# Duplex SC patch cord, OM3 multimode

## Who needs it
Data-centre technicians who link switches to patch panels in the same or the next rack. They change cords from the aisle with the rack running.

## Use
- Two fibres, one each way: 10 Gbit/s at 850 nm in links up to 300 m, over 50/125 µm OM3 fibre.
- Reach at least 3 m. Mass at most 90 g, since it hangs from the ports.
- As supplied, transmitter meets receiver. The technician can reverse this without tools and tell the fibres apart at both ends.
- One-handed plugging, without tools, at most 20 N a plug.
- A pull on the cable must not unplug it. Each plug holds 100 N, also when the hand or a snag holds the plug's grip.
- No bend tighter than 30 mm, including where the cable leaves the plug under a side pull.
- Fibre ends stay clean until use, and their covers can't get lost.
- Each end shows a printed slip, 35 x 6 mm.

## Environment
- Indoors, -10 to +60 °C, dry to damp air.
- Plug housings to flame class V0.

## Must mate with
SC duplex adapters to IEC 61754-4:
- Pitch 12.7 mm.
- Plug section 8.89-8.99 x 7.29-7.39 mm, dry or damp.
- Key 1.7 mm wide, 0.85 mm high.
- Ferrule 2.499 mm across. Its tip stands 7.15-7.5 mm ahead of the catch faces when free and 7.0 mm when mated.
- Ferrule force 7.8-11.8 N mated; free travel 0.5-1.0 mm.
- Bore round the ferrule 4.8-4.9 mm.
- Catch faces 6.7 mm across. The adapter's hooks need openings 4.1 mm high, and their side wings 5.5 mm.
- Between the hooks' arms, the plug is at most 6.8 mm wide and starts at 6.2 mm or less.

## Business
- 100,000 cords a year.
- Factory cost aim: €5 a cord.
- Processes and suppliers are open.

# The design

**What the ports and the hand ask for**

The adapter fixes most of the plug's outside, so my freedom lies inside. Three demands shape it. The ferrule must press on its mate with 7.8 to 11.8 N, whatever happens to the cable. A cable pull of 100 N must leave the latch shut, yet a light pull on the grip must open it. And the pair must come apart for a polarity swap.

The cost aim sets the tone. Four plugs and their fittings come to more than 40 pieces, so €5 is under 12 cents each even if the cable were free. I want pieces that drop from a mould, die or header nearly finished, and the same tools for all four plugs.

**Which piece holds the cable**

The simplest plug has one housing, with the cable anchored in it. But the hooks are released by sliding ramps under them. If the cable is tied to the piece with the ramps, a 100 N tug opens the latch. So I split the plug. An inner housing carries the catch ridges and takes the cable's pull, while an outer housing carries the ramps and the grip, and slides 2 mm. The ramps' lands are 7.4 mm wide and the ridges 6.7, so a full slide lifts the hooks 0.35 mm clear on each side. The front ends of the outer housing's windows then meet the ridges, and further pull draws the plug out.

Pushing in, the rear ends of the same windows push two lugs on the inner housing. The lugs are 8.0 mm wide and the opening behind them 7.24, so they catch 0.38 mm a side. The shell bows over them once at assembly; I estimate 4% strain. A deeper catch would carry more but strain the shell more.

**Keeping glass against glass**

A ferrule fixed in the housing would feel every tolerance of the adapter, so mine floats. It is pressed into a brass holder, whose hexagon flange has 0.1 mm of play a side and can't turn. A stainless spring of 0.5 mm wire, 2.7 mm mean diameter and 6.5 active coils has a rate of 70,000 x 0.5⁴ / (8 x 2.7³ x 6.5) = 4.3 N/mm. Its free length is 7.9 mm and it sits at 6.0, which gives 8.1 N at rest. The tip stands 7.3 mm ahead of the catch faces, so mating pushes it back 0.3 mm and the force becomes 9.4 N. I stop the travel at 0.8 mm, where the force is 11.5 N. The full 1.0 mm allowed would reach 12.4 N, above the band.

**The path of a 100 N pull**

The aramid yarn is the cable's strength. It is crimped on the grooved neck of a rear body, which snaps into the inner housing by two ribs. The ribs bear on about 4.4 mm² of plastic: 109 N, pull and spring together, gives 25 MPa. The straps beside the ribs' slots have 7.4 mm², or 15 MPa. Damp PA6 yields at about 45 MPa at room temperature.

A plastic rear body would be cheaper, but its neck would creep under the crimp at 60 °C and the yarn would slacken. Turned brass would hold, but ribs and keys aren't turned shapes. Die-cast zinc, nickel-plated, gives neck, ribs, keys and spring cup in one shot. At the neck's innermost groove the section is 5 mm², so 100 N makes only 20 MPa.

One stepped aluminium sleeve crimps both yarn and jacket in a single stroke. Its tail squeezes the 2 mm jacket to 1.8, which leaves a 1.1 mm bore for the 0.9 mm buffer. The fibre can therefore slide back as the ferrule gives.

**Two plugs that can change places**

A duplex housing moulded in one piece would save the clip, but its plugs could never be swapped. I use two single plugs in a clip, which lets them out sideways over sloped hooks. Ribs 1.8 mm wide inside the clip fit only the middle groove of each grip, 1.9 mm wide, because the other grooves are 0.7. So the plugs always sit level. Each has 0.1 mm of play a side in width, to follow the adapter. One fibre has red boots and the other black, and the pairs are crossed: the red plug is in place A at one end and B at the other. As drawn, the red leg leaves the sheath below at the left end and above at the right, so the flat cable needs half a twist that the drawing leaves out.

**Plastic for a 0.3 mm wall**

A 5.4 mm nose round a 4.8 mm bore leaves walls of 0.3 mm, and the bridges at the front of the outer housing are 0.6 mm. PBT would swell less in damp air, but the shop I plan on can't fill these walls with its glass-filled PBT, acetal or PC-ABS. That is a limit of the shop, not of those plastics. Unfilled V0 PA6 fills them. I pay with swelling, so the outer housing is 8.92 x 7.32 mm dry, to reach about 8.98 x 7.37 damp.

Both housings form in two mould halves, with a core from each end. That is why the windows, ramps and slots all open sideways, and the rear cores have draft. The clip parts at its ribs, and a slide on each side forms the gap between its hooks.

**Cable, caps and labels**

Two separate cords would tangle and need handling twice. I buy flat cable with two 2 mm subcables in one sheath. At 15 g/m, with 16 g of plugs and sleeves, 90 g allows just under 5 m; I use about 3.6 m. Glue-lined heat-shrink, 52 mm long, covers the place where the sheath ends and the two legs begin. A moulded block would need its own tool.

Each tip gets an LDPE cap with a strap, whose eye rings the leg. A translucent PP tube on the cable takes the printed slip. The TPE boots have slots in pairs, each pair a quarter turn from the last, to spread the bend. One mould makes both colours.

The holder is cold-headed with its hexagon, then drilled and bored in one chucking. The crimp sleeve is cold-formed and pierced. Ferrules are bought, finished to size.

**Order of assembly**

Label sleeves and heat-shrink go on the cable first, then cap eye, boot, crimp sleeve, rear body and spring on each leg. The ferrule is pressed into its holder and the fibre bonded in. Holder and spring go into the inner housing, the rear body snaps in, the yarn is spread and crimped, and the boot pushed on. The tip is polished and measured while the outer housing is still off. That then snaps on from the front, the plugs go into their clips, the tips are capped and the heat-shrink is shrunk.

**Check against the brief**

- Reach and mass: met, about 3.6 m and 16 + 3.6 x 15 = 70 g.
- Data rate: OM3 fibre suits it; each finished cord's loss is to be tested.
- Polarity: met, crossed as supplied and swapped by hand. The clip is symmetric, so the technician must see that both keys face one way.
- Telling the fibres apart: met by boot colour.
- One hand, no tools: met by the clip, which moves both plugs together.
- Hand force: to be tested. The spring takes at least 9.4 of the 20 N, and the hooks and the ferrule's friction in the adapter add to it.
- Cable pull doesn't unplug: met by layout for a straight pull, which never reaches the outer housing. A side pull can lean the boot on it and is to be tested.
- 100 N a plug: missed at 60 °C with the grip held, else to be tested. On the normal path the ribs and straps have margin, though less at 60 °C, where damp PA6 yields at about 30 MPa. The latch ridges bear 109 N on 5 mm², or 22 MPa, but their bending on the nose's 0.3 mm wall is still to be worked out. With the grip held, the lugs carry 100 N on 2.4 mm², or 41 MPa, close to yield at room temperature and above it at 60 °C. This is the highest stress I have worked out in the plug. The lugs must catch on at least twice the area, and the shell's strain at assembly must be worked out anew.
- 30 mm bend: missed at the plug. The boot spreads the bend but doesn't hold 30 mm under a side pull. For a right-angled pull it must flex over 30 x π/2 = 47 mm, with a stiffness still to be worked out; the caps' straps grow with it.
- Clean tips, covers kept: met against dust, not water.
- Slip of 35 x 6 mm: met by a 42 mm tube, 9 x 5 mm inside; only friction keeps the slip in.
- Temperature range: missed at 60 °C by the lugs, else to be tested.
- Flame class: to be confirmed for the PA6 grade of housings and clip, since a V0 rating counts only down to the thickness tested and the nose has 0.3 mm.
- Adapter sizes: met in the nominal sizes when dry, but missed in damp air at the bridges: their 6.2 mm start swells to 6.24, over the 6.2 allowed. It must be redrawn at 6.15 mm, which swells to 6.19. Half a degree of draft on the outer housing's top and bottom faces would lower the section from 7.32 mm high in the middle to 7.25 near the sides, under the 7.29 asked. So these faces have none ahead of the grip, which keeps 7.32 mm right across but asks for a polished mould. Damp width has only 0.01 mm in hand and the dry 4.8 mm bore none, so moulding must be held closely.
- Ferrule force and travel: met, 9.4 N and 0.8 mm.
- €5 a cord: not costed; pieces, cable and assembly must be priced before release. Casting, heading, the single crimp stroke and shared tools serve it.

**Lugs, boot and bridges still to be redrawn**

The model that follows still has the small lugs, the short boot and the bridges that start at 6.2 mm. All three hold up its release.

design.py (build123d, millimetres) builds the pieces and their assembly, and ends with product, the parts list, where each made piece names the folder of its shop programs. Its other words: bodies: what moves as one, the first standing still; joins: how the copies of a body hold; joints: a tree, each at 0 in the pose drawn; after: joints that move first; holds_by: the pair that keeps a setting, or hand, or load; flexible: thin and springy; stops: copies that meet at the end of a range; springs: their two ends; cables: drawn only; order: each copy with the way it comes from, and how far; show: about six seconds of the product at work; set: formed after fitting; comes_out: pulls right out; limbs: a latch, tab or flap that bends as part of its piece; yearly: how many are made in a year; spec: the ratings, loads, sizes and flows of such a product; tools: tool points with their payload.

FILE: design.py
"""SC duplex OM3 patch cord: a coiled flat cable with a clipped pair of capped SC plugs at each end.

In a plug, z runs back along the fibre from the outer housing's front, and y points to the key.
"""
from math import cos, radians, sin, sqrt, tan

from build123d import *


# Mating face: SC duplex plug, IEC 61754-4
PITCH = 12.7
OUTER_W, OUTER_H = 8.92, 7.32  # dry; damp air takes them to 8.98 and 7.37, within 8.99 and 7.39
KEY_W, KEY_H, KEY_Z = 1.7, 0.85, (5.3, 9.5)
WINDOW_H, CHANNEL_H = 4.1, 5.5  # room for the adapter's hook and for its wings
RIDGE_W, RIDGE_H, RIDGE_L, CATCH_Z = 6.7, 3.85, 1, 5  # the hook drops behind the ridge
BRIDGE_W, BRIDGE_GAP = 6.75, 5.55  # the bridges pass between the hooks' arms
LEAD_W, LEAD_SLOPE = 6.2, tan(radians(30))  # bridges and lands begin with a lead-in for the hooks
NOSE_BORE, NOSE_Z = 4.8, -0.4  # takes the adapter's sleeve holder
FERRULE_D, FERRULE_L, FIBRE_BORE, TIP_D, TIP_L = 2.499, 10.5, 0.127, 1.9, 0.5
TIP_Z = CATCH_Z - 7.3  # 7.0 when mated
FERRULE_TRAVEL, RELEASE = 0.8, 2
DRAFT = 0.5  # degrees, on moulded faces
LEAN = tan(radians(DRAFT))
EDGE = 0.1  # broken edges

# Cable: two 2 mm subcables in one flat sheath
SHEATH_W, SHEATH_H, LEG_D = 3, 5, 2
LEG_STIFF = 27  # how far a leg keeps its heading
BUFFER_D, GLASS_D = 0.9, 0.125
COIL_R, COIL_OVAL, COIL_TURNS = 110, 2.5, 4
COIL_PITCH = [4.1, 3.3, 3.5, 3.4, 3, 4.6, 4.7, 3.1]  # from turn to turn, every 45 degrees
CROSSING = [(135, 106.5, 2.5), (100, 110, 5), (70, 115, 5), (45, 121, 5)]  # bearing, radius, lift of the inner end
SHRINK_L, SHRINK_LAP, SHRINK_R, SHRINK_WALL = 52, 40, 140, 0.5
LABEL_L, LABEL_W, LABEL_H, LABEL_WALL, LABEL_LEAN = 42, 6, 10, 0.5, 25
TAIL_Z = LABEL_W / 2  # height of the cable's axis in the sleeves

# Ferrule holder, from its front face
FLANGE_Z, FLANGE_AF, FLANGE_D, FLANGE_L = 5.8, 4, 4.4, 3.2  # a hexagon with round corners
SOCKET_D, SOCKET_L = FERRULE_D - 0.02, TIP_Z + FERRULE_L - FLANGE_Z  # press fit on the ferrule
BOSS_D, BOSS_END, STEM_D, STEM_BORE, HOLDER_L = 2.1, 4.4, 1.8, 1, 9.8
HOLDER_OUTSIDE = [(FLANGE_AF, 0), (FLANGE_D, 0.3), (FLANGE_D, FLANGE_L), (BOSS_D, FLANGE_L), (BOSS_D, BOSS_END), (STEM_D, BOSS_END + 0.4), (STEM_D, HOLDER_L)]
HOLDER_FUNNEL = [(1.4, HOLDER_L), (STEM_BORE, HOLDER_L - 0.35)]  # leads the buffer in
HOLDER_SOCKET = [(SOCKET_D + 2 * EDGE, 0), (SOCKET_D, 2 * EDGE), (SOCKET_D, SOCKET_L), (STEM_BORE, SOCKET_L)]

# Spring: 8.1 N at rest, 9.4 N mated
SPRING_D, SPRING_WIRE, SPRING_COILS, SPRING_L, SPRING_FREE = 3.2, 0.5, 6.5, 6, 7.9
SPRING_Z = FLANGE_Z + FLANGE_L

# Rear body, from the mouth of its cup, which stops the flange
BODY_Z, BODY_D, BODY_BORE, BODY_L = SPRING_Z + FERRULE_TRAVEL, 4.6, 2.2, 14.3
CUP_D, CUP_L, CUP_FUNNEL = 3.3, SPRING_L - FERRULE_TRAVEL, 2.55
RIB_D, RIB_H, RIB_Z = 6.2, 3, (5.5, 7.1, 7.5)  # foot, crest and rear face
GUIDE_W = 3.2  # keys that run in the slit, and stop at its end
NECK_D, NECK_START, NECK_LEAD = 3.7, 9.7, 0.3
YARN_GROOVES, YARN_PITCH, YARN_DEPTH = 3, 0.9, 0.15

# Crimp sleeve, with tubes as (outside, bore) before crimping, when it slides over the leg
SLEEVE_Z, SLEEVE_L, SLEEVE_CONE = BODY_Z + NECK_START + 0.9, 7, (3.9, 4.7)
SLEEVE_MOUTH, SLEEVE_TAIL = (4.8, 4.1), (2.9, 2.3)
JACKET_Z, JACKET_L, JACKET_BORE, JACKET_GRIP = BODY_Z + BODY_L, 4.2, 1.4, 1.8

# Inner housing
INNER_W, INNER_H, INNER_CORNER, INNER_END = 5.4, 5.4, 1, BODY_Z + NECK_START
LUG_W, LUG_H, LUG_ARCH, LUG_Z = 8, 3.6, 7, (7.1, 9.2, 10)  # foot, crest and rear face
PEEP_H, PEEP_L = 1.7, 1.8  # the square hole in each lug
INNER_BORE, WALL_HOLE, NOSE_ROOT, FLOAT = BODY_D + 0.1, 3, 0.25, 0.2
CHEEKS = [(INNER_W, LUG_Z[1]), (6.6, LUG_Z[2]), (6.6, 12.2), (7.3, 14.6), (7.3, INNER_END)]  # (width, z), clear of the barbs' travel
SLIT_W, SLIT_Z, SLIT_CORNER, SLOT_CORNER = GUIDE_W + 0.2, BODY_Z - 0.2, 1, 0.2
GATE_Z, GATE_SINK, GATE_R = (CATCH_Z + FLANGE_Z) / 2, 0.3, 0.5  # a recess keeps the gate's vestige off the outer housing

# Outer housing
OUTER_L, OUTER_CORNER, OUTER_LEAD = 22.5, 0.5, 0.3
LAND_W = 7.4
RAMP = [(LEAD_W / 2, 0), (LAND_W / 2, (LAND_W - LEAD_W) / 2 / LEAD_SLOPE), (LAND_W / 2, CATCH_Z - RELEASE), (2.85, CATCH_Z), (2.85, LUG_Z[0])]  # (x, z) of the land that lifts the hook's wings
GRIP_Z, GRIP_W, GRIP_H, GRIP_CORNER = 12.5, 9.15, 7.95, 0.3
GROOVES = [(-3.5, 0.7), (-2.1, 0.7), (0, 1.9), (2.1, 0.7), (3.5, 0.7)]  # (place, length); only the middle one takes the clip's rib
PLAY, BARB, MOUTH_W, THROAT_CORNER, WINDOW_CORNER = 0.2, 0.38, 7.7, 0.3, 0.25
CORES_MEET = LUG_Z[1] - RELEASE  # the guide flares from here, clear of the cheeks at full release
THROAT = [(BRIDGE_GAP, CORES_MEET), (LUG_W - 2 * BARB - 0.05, LUG_Z[2] - RELEASE), (LUG_W - 2 * BARB, LUG_Z[2] + 0.2),
          (MOUTH_W - 0.2, GRIP_Z), (MOUTH_W, OUTER_L)]  # (width, z) of the room that the lugs come through

# Duplex clip, from its middle
CLIP_W, CLIP_H, CLIP_L, CLIP_WALL, CLIP_PLAY = 23.8, 9.85, 10.5, 0.9, 0.2
HOOK_L, HOOK_DEPTH, HOOK_BACK, HOOK_LAND = 2.5, 0.7, 0.25, 0.15
CLIP_Z = OUTER_L - CLIP_L / 2
POCKET_W, POCKET_H = GRIP_W + CLIP_PLAY, CLIP_H - 2 * CLIP_WALL
HOOK_X = (PITCH + GRIP_W) / 2

# Boot, from its mouth; drawn as moulded, though the crimp stretches its barrel to 5.6
BOOT_Z, BOOT_L, BOOT_D, BOOT_TAIL_D, BOOT_BARREL = INNER_END + 0.2, 27.3, 5.4, 3.4, 4
SLOTS, SLOT_FIRST, SLOT_PITCH, SLOT_W, SLOT_WEB = 8, 8, 2.5, 0.6, 1.2
BOOT_LIP = SLEEVE_Z - BOOT_Z  # snaps in ahead of the crimp sleeve
BOOT_BORE = [(4.2, 0), (3.75, 0.3), (3.75, BOOT_LIP), (4.2, BOOT_LIP), (4.2, 4.8), (2.6, 5.7), (2.6, 7.7), (2.4, 8.6), (2.05, BOOT_L)]  # (diameter, z)

# Dust cap, from its face
CAP_Z, CAP_D, HEAD_D, HEAD_L, HEAD_EDGE = -5.5, 4.05, 4.8, 1.8, 0.4
CAP_L, CAP_BORE, CAP_RELIEF, CAP_FLOOR, CAP_PULL = 8.5, 2.6, 2.1, 1.5, 6
CAP_RIBS, CAP_RIB_D, CAP_RIB_L, CAP_GRIP = 3, 0.8, 3.5, 2.3  # crush ribs, and the circle that they leave
STRAP_W, STRAP_T, CAP_SWING = 2.2, 0.9, 25
EYE_W, EYE_L, EYE_SLOPE = 4.2, 5.4, 52
ARCH_Z, ARCH_H, ARCH_R = 25.5, 21, 38  # the tether is moulded in its arch
EYE_Z = ARCH_Z + ARCH_R * sin(radians(EYE_SLOPE)) + (ARCH_H - ARCH_R * (1 - cos(radians(EYE_SLOPE)))) / tan(radians(EYE_SLOPE))
EYE_PLANE = Plane((0, 0, EYE_Z), x_dir=(1, 0, 0), z_dir=(0, cos(radians(EYE_SLOPE)), sin(radians(EYE_SLOPE))))


def lying(x, y, z, bearing):
    """A frame with z level along the bearing and y up."""
    way = Vector(cos(radians(bearing)), sin(radians(bearing)), 0)
    return Plane((x, y, z), x_dir=Vector(0, 0, 1).cross(way), z_dir=way).location


PAIRS = [lying(-34, -176, CLIP_H / 2, 152), lying(28.5, -163, CLIP_H / 2, 26)]
PLUGS = [pair * Pos(side * PITCH / 2, 0, 0) for pair in PAIRS for side in (1, -1)]  # red, black, red, black
KEY_TURNS = [180, 180, 0, 0]  # the left pair lies key down: the pairs are crossed, so the red fibre runs from A to B
BREAKOUTS = [lying(-124.5, -29.5, TAIL_Z, 268), lying(134, -8, TAIL_Z, 279) * Rot(0, 0, 180)]


def octagon(w, h, corner, lean=0):
    """A rectangle with cut corners; top and bottom fall away from x = 0 by lean."""
    y = h / 2 - lean * (w / 2 - corner)
    half = [(0, h / 2)] * bool(lean) + [(w / 2 - corner, y), (w / 2, y - corner), (w / 2, corner - y), (w / 2 - corner, -y)]
    return Face(Wire.make_polygon(half + [(-u, -v) for u, v in half]))


def turned(profile):
    """The solid of a (diameter, z) outline about z."""
    with BuildPart() as solid:
        with BuildSketch(Plane.XZ):
            Polygon([(d / 2, z) for d, z in profile], align=None)
        revolve(axis=Axis.Z)
    return solid.part


def squeezed(tube, bore):
    """(outside, bore) of a tube that is crimped down to that bore."""
    return sqrt(tube[0] ** 2 - tube[1] ** 2 + bore**2), bore


def outer_cores():
    """The rooms in the outer housing: the guide for the nose, and behind it the throat between the barbs"""
    def at(w, z, corner):
        return Pos(0, 0, z) * octagon(w, INNER_H + PLAY + 2 * LEAN * abs(z - CORES_MEET), corner)
    front = [at(BRIDGE_GAP, z, INNER_CORNER) for z in (0, CORES_MEET)]
    rear = [at(w, z, INNER_CORNER if w == BRIDGE_GAP else THROAT_CORNER) for w, z in THROAT]
    return [Solid.make_loft([face.outer_wire() for face in room], ruled=True) for room in (front, rear)]


def make_outer_housing():
    """A closed shell, whose sides bow over the inner housing's lugs."""
    with BuildPart() as housing:
        # grip, with ring grooves down to the shell
        extrude(Pos(0, 0, GRIP_Z) * octagon(GRIP_W, GRIP_H, GRIP_CORNER, LEAN), OUTER_L - GRIP_Z, dir=(0, 0, 1))
        for place, length in GROOVES:
            with Locations((0, 0, CLIP_Z + place)):
                Box(GRIP_W + 1, GRIP_H + 1, length, mode=Mode.SUBTRACT)
        # shell, without draft, so that it fills the adapter right across
        extrude(octagon(OUTER_W, OUTER_H, OUTER_CORNER), OUTER_L, dir=(0, 0, 1))
        chamfer(housing.edges().group_by(Axis.Z)[0], OUTER_LEAD)
        # key
        with BuildSketch(Plane.XZ):
            with Locations((0, sum(KEY_Z) / 2)):
                SlotOverall(KEY_Z[1] - KEY_Z[0], KEY_W, rotation=90)
        extrude(amount=-(OUTER_H / 2 + KEY_H))
        add(outer_cores(), mode=Mode.SUBTRACT)
        # side channels with the release ramps, and the front bridges, sunk between the lands
        bridge = [RAMP[0], (BRIDGE_W / 2, (BRIDGE_W - LEAD_W) / 2 / LEAD_SLOPE), (BRIDGE_W / 2, CATCH_Z)]
        for floor, height in ((RAMP, CHANNEL_H), (bridge, WINDOW_H)):
            with BuildSketch(Plane.XZ):
                Polygon(floor[::-1] + [(OUTER_W, 0), (OUTER_W, floor[-1][1])], align=None)
                mirror(about=Plane.YZ)
            extrude(amount=height / 2, both=True, mode=Mode.SUBTRACT)
        # windows, whose ends stop the ridges and the lugs
        start = CATCH_Z - RIDGE_L - RELEASE
        with BuildSketch(Plane.YZ) as window:
            with Locations((0, start)):
                Rectangle(WINDOW_H, LUG_Z[2] - start, align=(Align.CENTER, Align.MIN))
            fillet(window.vertices().group_by(Axis.Y)[-1], WINDOW_CORNER)
        extrude(amount=OUTER_W, both=True, mode=Mode.SUBTRACT)
    return housing.part


def inner_cores():
    """The rooms in the inner housing before and behind the wall that stops the flange"""
    front = turned([(0, NOSE_Z), (NOSE_BORE, NOSE_Z), (NOSE_BORE, CATCH_Z - NOSE_ROOT), (NOSE_BORE - 2 * NOSE_ROOT, CATCH_Z), (WALL_HOLE, CATCH_Z), (WALL_HOLE, FLANGE_Z), (0, FLANGE_Z)])
    with BuildPart() as rear:
        add(turned([(0, FLANGE_Z), (FLANGE_D + FLOAT, FLANGE_Z), (FLANGE_D + FLOAT, SPRING_Z), (INNER_BORE, SLIT_Z), (INNER_BORE + 2 * LEAN * (INNER_END - BODY_Z), INNER_END), (0, INNER_END)]))
        # hexagon that keeps the holder from turning, with a funnel
        for across, z in [(FLANGE_AF + FLOAT, FLANGE_Z), (FLANGE_AF + FLOAT, SPRING_Z - 0.5), (INNER_W, BODY_Z + 0.5), (INNER_W, INNER_END)]:
            with BuildSketch(Plane.XY.offset(z)):
                RegularPolygon(across / 2, 6, major_radius=False)
        loft(ruled=True, mode=Mode.INTERSECT)
        # slit, so that the cheeks spread over the rear body's ribs
        with BuildSketch(Plane.XZ) as slit:
            wide = SLIT_W / 2 + LEAN * (INNER_END - SLIT_Z)
            Polygon((-SLIT_W / 2, SLIT_Z), (SLIT_W / 2, SLIT_Z), (wide, INNER_END), (-wide, INNER_END), align=None)
            fillet(slit.vertices().group_by(Axis.Y)[0], SLIT_CORNER)
        extrude(amount=INNER_H / 2, both=True)
    return [front, rear.part]


def make_inner_housing():
    with BuildPart() as housing:
        # lugs that the outer housing snaps over, arched as its sides bow
        with BuildSketch(Plane.XZ):
            lug = [(INNER_W / 2, LUG_Z[0]), (LUG_W / 2 + EDGE, LUG_Z[1]), (LUG_W / 2 + EDGE, LUG_Z[2])]
            Polygon(lug + [(-x, z) for x, z in lug[::-1]], align=None)
        extrude(amount=LUG_H / 2, both=True)
        with BuildSketch():
            Ellipse(LUG_W / 2, LUG_ARCH)
        extrude(amount=INNER_END, mode=Mode.INTERSECT)
        # nose, cheeks and latch ridges
        extrude(Pos(0, 0, NOSE_Z) * octagon(INNER_W, INNER_H, INNER_CORNER), LUG_Z[1] - NOSE_Z, dir=(0, 0, 1))
        loft([Pos(0, 0, z) * octagon(w, INNER_H, INNER_CORNER if w == INNER_W else THROAT_CORNER) for w, z in CHEEKS], ruled=True)
        with Locations((0, 0, CATCH_Z - RIDGE_L / 2)):
            Box(RIDGE_W, RIDGE_H, RIDGE_L)
        add(inner_cores(), mode=Mode.SUBTRACT)
        # holes in the lugs, the slots for the rear body's ribs, and the gate's recess
        with BuildSketch(Plane.YZ):
            with Locations((0, LUG_Z[1])):
                Rectangle(PEEP_H, PEEP_L, align=(Align.CENTER, Align.MAX))
            with Locations((0, BODY_Z + RIB_Z[2])):
                RectangleRounded(RIB_H + 2 * SLOT_CORNER, RIB_Z[2] - RIB_Z[0] + EDGE, SLOT_CORNER, align=(Align.CENTER, Align.MAX))
            with Locations((GATE_SINK - GATE_R - INNER_H / 2, GATE_Z)):
                Circle(GATE_R)
        extrude(amount=LUG_W, both=True, mode=Mode.SUBTRACT)
    return housing.part


def make_ferrule():
    """Zirconia, with a chamfered, domed tip and an entry cone for the fibre"""
    r, bore = FERRULE_D / 2, FIBRE_BORE / 2
    with BuildPart() as ferrule:
        with BuildSketch(Plane.XZ):
            with BuildLine():
                dome = TangentArc((bore, 0), (TIP_D / 2, 0.02), tangent=(1, 0))
                Polyline(dome @ 1, (r, TIP_L), (r, FERRULE_L), (STEM_BORE / 2, FERRULE_L), (bore, FERRULE_L - 1), dome @ 0)
            make_face()
        revolve(axis=Axis.Z)
    return ferrule.part


def make_holder():
    """Socket for the ferrule, hexagon flange, boss for the spring and stem for the buffer"""
    with BuildPart() as holder:
        add(turned(HOLDER_OUTSIDE + HOLDER_FUNNEL + HOLDER_SOCKET[::-1]))
        with BuildSketch():
            RegularPolygon(FLANGE_AF / 2, 6, major_radius=False)
        extrude(amount=HOLDER_L, mode=Mode.INTERSECT)
    return holder.part


def make_spring():
    with BuildPart() as spring:
        with BuildSketch():
            Circle(SPRING_D / 2)
            Circle(SPRING_D / 2 - SPRING_WIRE, mode=Mode.SUBTRACT)
        extrude(amount=SPRING_L)
    return spring.part


def body_cores():
    """The spring's cup, with a funnel for the holder's stem, and the bore that passes the leg"""
    def bore(z):
        return BODY_BORE + 4 * LEAN * abs(z - NECK_START), z
    cup = [(CUP_D + 2 * LEAN * CUP_L, 0), (CUP_D, CUP_L), (CUP_FUNNEL, CUP_L), bore(CUP_L + 0.2), bore(NECK_START)]
    return [turned([(0, room[0][1]), *room, (0, room[-1][1])]) for room in (cup, [bore(NECK_START), bore(BODY_L)])]


def make_rear_body():
    """Spring cup, two ribs, two keys, and a grooved neck for the yarn"""
    with BuildPart() as body:
        with BuildSketch(Plane.XZ) as keys:
            Rectangle(GUIDE_W, NECK_START, align=(Align.CENTER, Align.MIN))
            fillet(keys.vertices().group_by(Axis.Y)[0], SLIT_CORNER - EDGE)
        extrude(amount=INNER_H / 2, both=True)
        collar = turned([(0, RIB_Z[0]), (BODY_D, RIB_Z[0]), (RIB_D, RIB_Z[1]), (RIB_D, RIB_Z[2]), (0, RIB_Z[2])])
        add(collar & Box(2 * RIB_D, RIB_H, 2 * BODY_L, mode=Mode.PRIVATE))
        add(turned([(0, 0), (BODY_D - 2 * EDGE, 0), (BODY_D, 2 * EDGE), (BODY_D, NECK_START),
                    (NECK_D, NECK_START), (NECK_D, BODY_L - NECK_LEAD), (NECK_D - 2 * NECK_LEAD, BODY_L), (0, BODY_L)]))
        with BuildSketch(Plane.XZ):
            with Locations([(NECK_D / 2 + YARN_DEPTH, BODY_L - YARN_PITCH * (k + 1)) for k in range(YARN_GROOVES)]):
                Circle(2 * YARN_DEPTH)
        revolve(axis=Axis.Z, mode=Mode.SUBTRACT)
        add(body_cores(), mode=Mode.SUBTRACT)
    return body.part


def make_crimp_sleeve(mouth=squeezed(SLEEVE_MOUTH, NECK_D), tail=squeezed(SLEEVE_TAIL, JACKET_GRIP)):
    """As crimped in one stroke: the mouth presses the yarn into the neck's grooves, and the tail grips the jacket"""
    stations = [(mouth, 0), (mouth, SLEEVE_CONE[0]), (tail, SLEEVE_CONE[1]), (tail, SLEEVE_L)]
    return turned([(tube[0], z) for tube, z in stations] + [(tube[1], z) for tube, z in stations[::-1]])


def make_jacket_end():
    """The end of a leg's jacket, waisted by the sleeve's tail, which leaves the buffer free"""
    whole, waist = (LEG_D, JACKET_BORE), (JACKET_GRIP, sqrt(JACKET_GRIP**2 - LEG_D**2 + JACKET_BORE**2))
    start, end = (SLEEVE_Z + z - JACKET_Z for z in (SLEEVE_CONE[1], SLEEVE_L))
    stations = [(whole, 0), (whole, start - 0.3), (waist, start), (waist, end), (whole, end + 0.3), (whole, JACKET_L)]
    return turned([(tube[0], z) for tube, z in stations] + [(tube[1], z) for tube, z in stations[::-1]])


def boot_core():
    """The bore: a lip, the seat on the crimp sleeve, and a taper down to the jacket"""
    return turned([(0, 0), *BOOT_BORE, (0, BOOT_L)])


def make_boot():
    with BuildPart() as boot:
        add(turned([(0, 0), (BOOT_D, 0), (BOOT_D, BOOT_BARREL), (BOOT_TAIL_D, BOOT_L), (0, BOOT_L)]))
        fillet(boot.edges().sort_by(Axis.Z)[-1], 0.4)
        add(boot_core(), mode=Mode.SUBTRACT)
        # pairs of slots, each pair a quarter turn from the last
        for k in range(SLOTS):
            with BuildSketch(Plane.XY.offset(SLOT_FIRST + k * SLOT_PITCH)):
                with PolarLocations(SLOT_WEB / 2, 2, start_angle=90 * k):
                    Rectangle(BOOT_D, BOOT_D, align=(Align.MIN, Align.CENTER))
            extrude(amount=SLOT_W / 2, both=True, mode=Mode.SUBTRACT)
    return boot.part

def make_clip():
    web = (PITCH - POCKET_W) / 2
    with BuildPart() as clip:
        # two plates on a hollow web
        with BuildSketch():
            RectangleRounded(CLIP_W, CLIP_H, 0.4)
            with PolarLocations(web, 2):
                RectangleRounded(CLIP_W, POCKET_H, 0.4, align=(Align.MIN, Align.CENTER), mode=Mode.SUBTRACT)
            RectangleRounded(2 * (web - CLIP_WALL), POCKET_H, 0.4, mode=Mode.SUBTRACT)
        extrude(amount=CLIP_L / 2, taper=DRAFT)
        # hooks at the corners, sloped to let a plug in and out
        with BuildSketch(Plane.XY.offset(CLIP_L / 2)):
            root, tip, rim = (POCKET_H + CLIP_WALL) / 2, POCKET_H / 2 - HOOK_DEPTH, CLIP_W / 2 - EDGE
            crest = HOOK_X + HOOK_BACK
            Polygon((HOOK_X - HOOK_BACK, root), (crest, tip), (crest + HOOK_LAND, tip), (rim, tip + rim - crest - HOOK_LAND), (rim, root), align=None)
            mirror(about=Plane.XZ)
            mirror(about=Plane.YZ)
        extrude(amount=-HOOK_L)
        # ribs that take the housings along, by their wide groove
        with BuildSketch():
            Rectangle(2 * (HOOK_X - 1), POCKET_H + CLIP_WALL)
            with PolarLocations(web - CLIP_WALL / 2, 2):
                Rectangle(CLIP_W, OUTER_H + EDGE, align=(Align.MIN, Align.CENTER), mode=Mode.SUBTRACT)
            Rectangle(2 * web - CLIP_WALL, CLIP_H, mode=Mode.SUBTRACT)
        extrude(amount=(dict(GROOVES)[0] - EDGE) / 2)
        mirror(about=Plane.XY)
    return clip.part


def cap_core():
    """The bore, which grips the ferrule by its ribs and seats on its chamfer, clear of the polished tip"""
    seat = TIP_Z + TIP_L - CAP_Z
    cone = [(d, seat - TIP_L * (FERRULE_D - d) / (FERRULE_D - TIP_D)) for d in (CAP_RELIEF, CAP_BORE)]
    with BuildPart() as core:
        add(turned([(0, CAP_FLOOR), (CAP_RELIEF, CAP_FLOOR), *cone, (CAP_BORE, CAP_L), (0, CAP_L)]))
        with BuildSketch(Plane.XY.offset(cone[0][1])):
            with PolarLocations((CAP_GRIP + CAP_RIB_D) / 2, CAP_RIBS, start_angle=90):
                Circle(CAP_RIB_D / 2)
        extrude(amount=CAP_RIB_L, mode=Mode.SUBTRACT)
    return core.part


def eye_core():
    """The eye's hole, which lies along the leg."""
    with BuildPart() as core:
        with Locations((0, 0, EYE_Z)):
            Cylinder(CAP_BORE / 2, EYE_L)
    return core.part


def make_dust_cap():
    with BuildPart() as cap:
        add(turned([(0, 0), (HEAD_D, 0), (HEAD_D, HEAD_L), (CAP_D, HEAD_L), (CAP_D, CAP_L), (0, CAP_L)]))
        fillet(cap.edges().sort_by(Axis.Z)[0], HEAD_EDGE)
        # tether: up from the head, over the plug and down to the leg
        with BuildLine(Plane.YZ) as arch:
            TangentArc((ARCH_H, ARCH_Z), (HEAD_D / 2 - STRAP_T, HEAD_L / 2), tangent=(0, -1))
            fall = CenterArc((ARCH_H - ARCH_R, ARCH_Z), ARCH_R, 0, EYE_SLOPE)
            Line(fall @ 1, (0, EYE_Z))
        with BuildSketch(Plane((0, 0, EYE_Z), x_dir=(1, 0, 0), z_dir=EYE_PLANE.y_dir)):
            RectangleRounded(STRAP_W, STRAP_T, 0.3)
        sweep(path=arch.wire())
        with BuildSketch(EYE_PLANE):
            Ellipse(EYE_W / 2, EYE_L / 2)
        extrude(amount=STRAP_T / 2, both=True)
        add([cap_core(), eye_core()], mode=Mode.SUBTRACT)
    return cap.part


def make_label_sleeve():
    """A flattened tube that leans outward; the cable lies in its lower lobe, on the origin."""
    with BuildPart() as sleeve:
        with BuildSketch():
            with PolarLocations((LABEL_H - LABEL_W) / 2, 1, start_angle=90 + LABEL_LEAN):
                SlotOverall(LABEL_H, LABEL_W)
                SlotOverall(LABEL_H - 2 * LABEL_WALL, LABEL_W - 2 * LABEL_WALL, mode=Mode.SUBTRACT)
        extrude(amount=LABEL_L)
    return sleeve.part


def along_shrink(length):
    """The frame that far along a breakout sleeve, which curves toward its +x."""
    return Pos(SHRINK_R, 0, 0) * Rot(0, length / SHRINK_R / radians(1), 0) * Pos(-SHRINK_R, 0, 0)


def make_breakout_sleeve():
    """Heat-shrink, as shrunk on the sheath's end and on both legs."""
    bend = Axis((SHRINK_R, 0, 0), (0, 1, 0))
    with BuildPart() as sleeve:
        for h, w, length, mode in [(SHEATH_H + 2 * SHRINK_WALL, SHEATH_W + 2 * SHRINK_WALL, SHRINK_L, Mode.ADD),
                                   (SHEATH_H + 0.04, SHEATH_W + 0.04, SHRINK_LAP, Mode.SUBTRACT), (2 * LEG_D, LEG_D, SHRINK_L, Mode.SUBTRACT)]:
            with BuildSketch():
                SlotOverall(h, w, rotation=90)
            revolve(axis=bend, revolution_arc=length / SHRINK_R / radians(1), mode=mode)
    return sleeve.part


def spot(frame, z=0, y=0):
    return list((frame * Pos(0, y, z)).position)


def heading(frame, sign=1):
    return list(frame.z_axis.direction * sign)


if __name__ == "__main__":
    outer, inner, ferrule, holder, spring = make_outer_housing(), make_inner_housing(), make_ferrule(), make_holder(), make_spring()
    body, sleeve, jacket, boot = make_rear_body(), make_crimp_sleeve(), make_jacket_end(), make_boot()
    cap, clip, shrink, label = make_dust_cap(), make_clip(), make_breakout_sleeve(), make_label_sleeve()
    assembly = Compound(children=[
        *[end * shrink for end in BREAKOUTS],  # Breakout sleeve
        BREAKOUTS[0] * Pos(0, 0, -LABEL_L) * label,  # Label sleeve-1
        BREAKOUTS[1] * Rot(180, 0, 0) * label,  # Label sleeve-2
        *[plug * inner for plug in PLUGS],  # Inner housing
        *[plug * Pos(0, 0, TIP_Z) * ferrule for plug in PLUGS],  # Ferrule
        *[plug * Pos(0, 0, FLANGE_Z) * holder for plug in PLUGS],  # Ferrule holder
        *[plug * Pos(0, 0, SPRING_Z) * spring for plug in PLUGS],  # Spring
        *[plug * Pos(0, 0, BODY_Z) * body for plug in PLUGS],  # Rear body
        *[plug * Pos(0, 0, SLEEVE_Z) * sleeve for plug in PLUGS],  # Crimp sleeve
        *[plug * Pos(0, 0, JACKET_Z) * jacket for plug in PLUGS],  # Jacket end
        *[plug * Pos(0, 0, BOOT_Z) * boot for plug in PLUGS[::2]],  # Red boot
        *[plug * Pos(0, 0, BOOT_Z) * boot for plug in PLUGS[1::2]],  # Black boot
        *[plug * Rot(0, 0, turn) * outer for plug, turn in zip(PLUGS, KEY_TURNS)],  # Outer housing
        *[pair * Pos(0, 0, CLIP_Z) * clip for pair in PAIRS],  # Duplex clip
        *[plug * Pos(0, 0, CAP_Z) * cap for plug in PLUGS],  # Dust cap
    ])

AQUA = "#3fd0c4 plastic"
BEIGE = "#c9cba4 plastic"
NUMBERED = list(enumerate(PLUGS, 1))
BOOTS = {1: "Red boot-1", 2: "Black boot-1", 3: "Red boot-2", 4: "Black boot-2"}
END = {1: 1, 2: 1, 3: 2, 4: 2}  # the end of the cord that each plug is on


def sheath():
    """The bought flat cable, coiled on edge; its inner end climbs over the turns. Three rounds make up its section"""
    def polar(bearing, r, lift=0):
        return r * cos(radians(bearing)), r * sin(radians(bearing)), SHEATH_H / 2 + lift
    turns = [polar(a, COIL_R + COIL_OVAL * sin(radians(2 * a)) + (a - 180) / 360 * COIL_PITCH[a // 45 % 8]) for a in range(135 + 360 * COIL_TURNS, 179, -45)]
    left, right = BREAKOUTS
    coil = Spline(Vector(spot(left, -LABEL_L)), *turns, *[polar(*point) for point in CROSSING], Vector(spot(right, -LABEL_L)),
                  tangents=[heading(left, -1), heading(right)], tangent_scalars=(1, 1))
    runs = [[(coil @ (k / 60), coil % (k / 60)) for k in range(61)]]
    runs += [[(frame.position, frame.z_axis.direction) for frame in (end * Pos(0, 0, -LABEL_L), end, end * along_shrink(SHRINK_LAP))] for end in BREAKOUTS]
    levels = [Vector(0, 0, side * (SHEATH_H - SHEATH_W) / 2) for side in (-1, 0, 1)]
    return [{"d": SHEATH_W, "finish": AQUA, "through": [["frame", list(point + level), list(way)] for point, way in run]} for run in runs for level in levels]


def leg(n, plug):
    """A subcable from the sheath's end to where its jacket widens for the crimp sleeve."""
    inside, mouth = [BREAKOUTS[END[n] - 1] * along_shrink(length) * Pos(0, LEG_D / 2 * (-1) ** n, 0) for length in (SHRINK_LAP, SHRINK_L)]
    eye = CAP_Z + EYE_Z + 1
    curve = Bezier(*[Vector(point) for point in (spot(mouth), spot(mouth, LEG_STIFF), spot(plug, eye + LEG_STIFF), spot(plug, eye))])
    through = [["frame", spot(inside), heading(inside)]] + [["frame", list(curve @ (k / 6)), list(curve % (k / 6))] for k in range(7)]
    through += [["frame", spot(plug, z), heading(plug, -1)] for z in (BOOT_Z + BOOT_L, JACKET_Z + JACKET_L)]
    return {"d": LEG_D, "finish": AQUA, "through": through}


def fibres(n, plug):
    """The buffered fibre on into the holder, and the bare glass, bonded in the ferrule up to its tip"""
    # the buffer slides back in its leg as the ferrule gives
    tail, socket = spot(plug, JACKET_Z + JACKET_L), spot(plug, TIP_Z + FERRULE_L)
    way, moving = heading(plug, -1), f"ferrule {n}"
    return [{"d": BUFFER_D, "finish": "white plastic", "through": [["frame", tail, way], [moving, socket, way]]},
            {"d": GLASS_D, "finish": "clear", "through": [[moving, socket, way], [moving, spot(plug, TIP_Z), way]]}]


def plug_steps(n, plug):
    """Boot, sleeve, body and spring wait on the leg while the fibre is bonded; the tip is polished before the outer housing goes on"""
    rear, front = heading(plug), heading(plug, -1)
    return [{"group": f"tip {n}", "steps": [{"put": [f"Ferrule holder-{n}"]}, {"put": [f"Ferrule-{n}"], "from": front, "travel": 5}]},
            {"group": f"plug {n}", "steps": [
                {"put": [f"Inner housing-{n}"]},
                *[{"put": [copy], "from": rear, "travel": 25} for copy in (f"@tip {n}", f"Spring-{n}", f"Rear body-{n}", f"Jacket end-{n}", f"Crimp sleeve-{n}", BOOTS[n])],
                {"put": [f"Outer housing-{n}"], "from": front, "travel": 30}]}]


def pair_steps(e, pair):
    """The plugs are on their legs by now, and the tethers' eyes were threaded on ahead of the boots"""
    across = pair.x_axis.direction
    return [{"group": f"pair {e}", "steps": [
                {"put": [f"Duplex clip-{e}"]},
                *[{"put": [f"@plug {n}"], "from": list(across * side), "travel": 15} for n, side in ((2 * e - 1, 1), (2 * e, -1))],
                {"put": [f"Dust cap-{2 * e - 1}", f"Dust cap-{2 * e}"], "in_place": "threaded"}]},
            {"put": [f"@pair {e}"], "from": [0, 0, 1], "travel": 30}]


product = {
    "name": "SC duplex OM3 fibre patch cord",
    "yearly": 100000,
    "pieces": {
        "Breakout sleeve": {"bought": "heat-shrink tube 6/2, glue-lined, 52 long", "finish": "black rubber", "material": "polyolefin", "grams": 0.5},
        "Ferrule": {"bought": "SC zirconia ferrule 2.499 x 10.5, bore 0.127", "finish": "white ceramic", "material": "ceramic", "grams": 0.3},
        "Jacket end": {"bought": "2 mm OM3 subcable, halogen-free jacket", "finish": AQUA, "material": "polyolefin", "grams": 0.01},
        "Label sleeve": {"folder": "label_sleeve", "material": "PP", "finish": "#dcefdc plastic"},
        "Inner housing": {"folder": "inner_housing", "material": "PA6 V0", "finish": "#dddcc4 plastic"},
        "Outer housing": {"folder": "outer_housing", "material": "PA6 V0", "finish": BEIGE},
        "Duplex clip": {"folder": "clip", "material": "PA6 V0", "finish": BEIGE},
        "Ferrule holder": {"folder": "holder", "material": "brass C260", "finish": "nickel"},
        "Spring": {"folder": "spring", "material": "stainless steel 304", "finish": "stainless steel"},
        "Rear body": {"folder": "rear_body", "material": "zinc", "finish": "nickel"},
        "Crimp sleeve": {"folder": "crimp_sleeve", "material": "aluminium 3003-H14", "finish": "aluminium", "set": True},
        "Red boot": {"folder": "boot", "material": "TPE", "finish": "#d8402c plastic"},
        "Black boot": {"folder": "boot", "material": "TPE", "finish": "#262c26 plastic"},
        "Dust cap": {"folder": "dust_cap", "material": "LDPE", "finish": "#e9f2d8 plastic", "flexible": True},
    },
    "bodies": {"frame": [f"Inner housing-{n}" for n in END],
               **{f"ferrule {n}": [f"Ferrule-{n}", f"Ferrule holder-{n}"] for n in END},
               **{f"grip {e}": [f"Duplex clip-{e}", f"Outer housing-{2 * e - 1}", f"Outer housing-{2 * e}"] for e in (1, 2)},
               **{f"cap {n}": [f"Dust cap-{n}"] for n in END}},
    # the breakout sleeves are glued to the cable, and the fibres into the ferrules
    "joins": [join for n in END for join in (
        [f"Ferrule-{n}", f"Ferrule holder-{n}", "press"],
        [f"Rear body-{n}", f"Inner housing-{n}", "snap"],
        [f"Crimp sleeve-{n}", f"Rear body-{n}", "crimp"],  # with the cable's yarn between them
        [f"Crimp sleeve-{n}", f"Jacket end-{n}", "crimp"],
        [BOOTS[n], f"Crimp sleeve-{n}", "snap"],
        [f"Outer housing-{n}", f"Inner housing-{n}", "snap"],
        [f"Outer housing-{n}", f"Duplex clip-{END[n]}", "snap"])],
    "joints": [
        *[{"name": f"mate {n}", "type": "slide", "on": "frame", "moves": f"ferrule {n}", "at": spot(plug, FLANGE_Z), "axis": heading(plug), "range": [0, FERRULE_TRAVEL]} for n, plug in NUMBERED],
        *[{"name": f"release {e}", "type": "slide", "on": "frame", "moves": f"grip {e}", "at": spot(pair, CLIP_Z), "axis": heading(pair), "range": [0, RELEASE]} for e, pair in enumerate(PAIRS, 1)],
        # a cap comes off its ferrule but stays tethered, and its eye slides along the leg
        *[{"name": f"uncap {n}", "type": "slide", "on": f"ferrule {n}", "moves": f"cap {n}", "at": spot(plug), "axis": heading(plug, -1), "range": [0, CAP_PULL],
           "comes_out": True, "holds_by": [f"tether {n}", f"Ferrule-{n}"]} for n, plug in NUMBERED]],
    # the cap and the front half of its strap, which swing clear of the tip once the cap is off
    "limbs": [{"name": f"tether {n}", "of": f"Dust cap-{n}", "box": [[-HEAD_D, -HEAD_D, -1], [HEAD_D, ARCH_H + 1, ARCH_Z]],
               "at": spot(plug, CAP_Z + ARCH_Z, ARCH_H), "axis": list(plug.x_axis.direction), "range": [0, CAP_SWING], "after": {f"uncap {n}": CAP_PULL}} for n, plug in NUMBERED],
    "stops": [
        *[{"joint": f"uncap {n}", "at": 0, "between": [f"tether {n}", f"Ferrule-{n}"]} for n in END],  # the seat in the cap, which this limb carries
        *[{"joint": f"mate {n}", "at": at, "between": [f"Ferrule holder-{n}", f"{stop}-{n}"]} for n in END for at, stop in ((0, "Inner housing"), (FERRULE_TRAVEL, "Rear body"))],
        *[{"joint": f"release {e}", "at": at, "between": [f"Outer housing-{2 * e}", f"Inner housing-{2 * e}"]} for e in (1, 2) for at in (0, RELEASE)]],
    "springs": [{"copy": f"Spring-{n}", "from": [f"ferrule {n}", spot(plug, SPRING_Z)], "to": ["frame", spot(plug, SPRING_Z + SPRING_L)]} for n, plug in NUMBERED],
    "cables": sheath() + [cable for n, plug in NUMBERED for cable in (leg(n, plug), *fibres(n, plug))],
    # both kinds of sleeve are threaded on the cable first, and the breakouts are shrunk last
    "order": [{"put": ["Label sleeve-1", "Label sleeve-2"]},
              *[{"put": [f"Breakout sleeve-{e}"], "from": heading(end), "travel": 10} for e, end in enumerate(BREAKOUTS, 1)],
              *[step for n, plug in NUMBERED for step in plug_steps(n, plug)],
              *[step for e, pair in enumerate(PAIRS, 1) for step in pair_steps(e, pair)]],
    "show": [{"move": {f"{joint} {n}": to for n in copies}, "seconds": 0.8} for joint, copies, to in (
        ("uncap", END, CAP_PULL), ("tether", END, CAP_SWING), ("mate", END, FERRULE_TRAVEL), ("release", (1, 2), RELEASE),
        ("mate", END, 0), ("release", (1, 2), 0), ("tether", END, 0), ("uncap", END, 0))],
    "spec": {"mates": [["Outer housing-1", "SC duplex plug"]],
             "swap": {"pull": heading(PAIRS[0]), "grip": "Duplex clip-1", "release": "release 1", "tools": False},
             "loads": [{"on": "Crimp sleeve-1", "newtons": 100, "way": heading(PLUGS[0])},
                       {"on": "Outer housing-1", "newtons": 100, "way": heading(PLUGS[0], -1)}],  # the cord's pull, on the latch and on a snagged grip
             "grams": 70},  # 16 of plugs and sleeves, and 15 a metre of cable
}
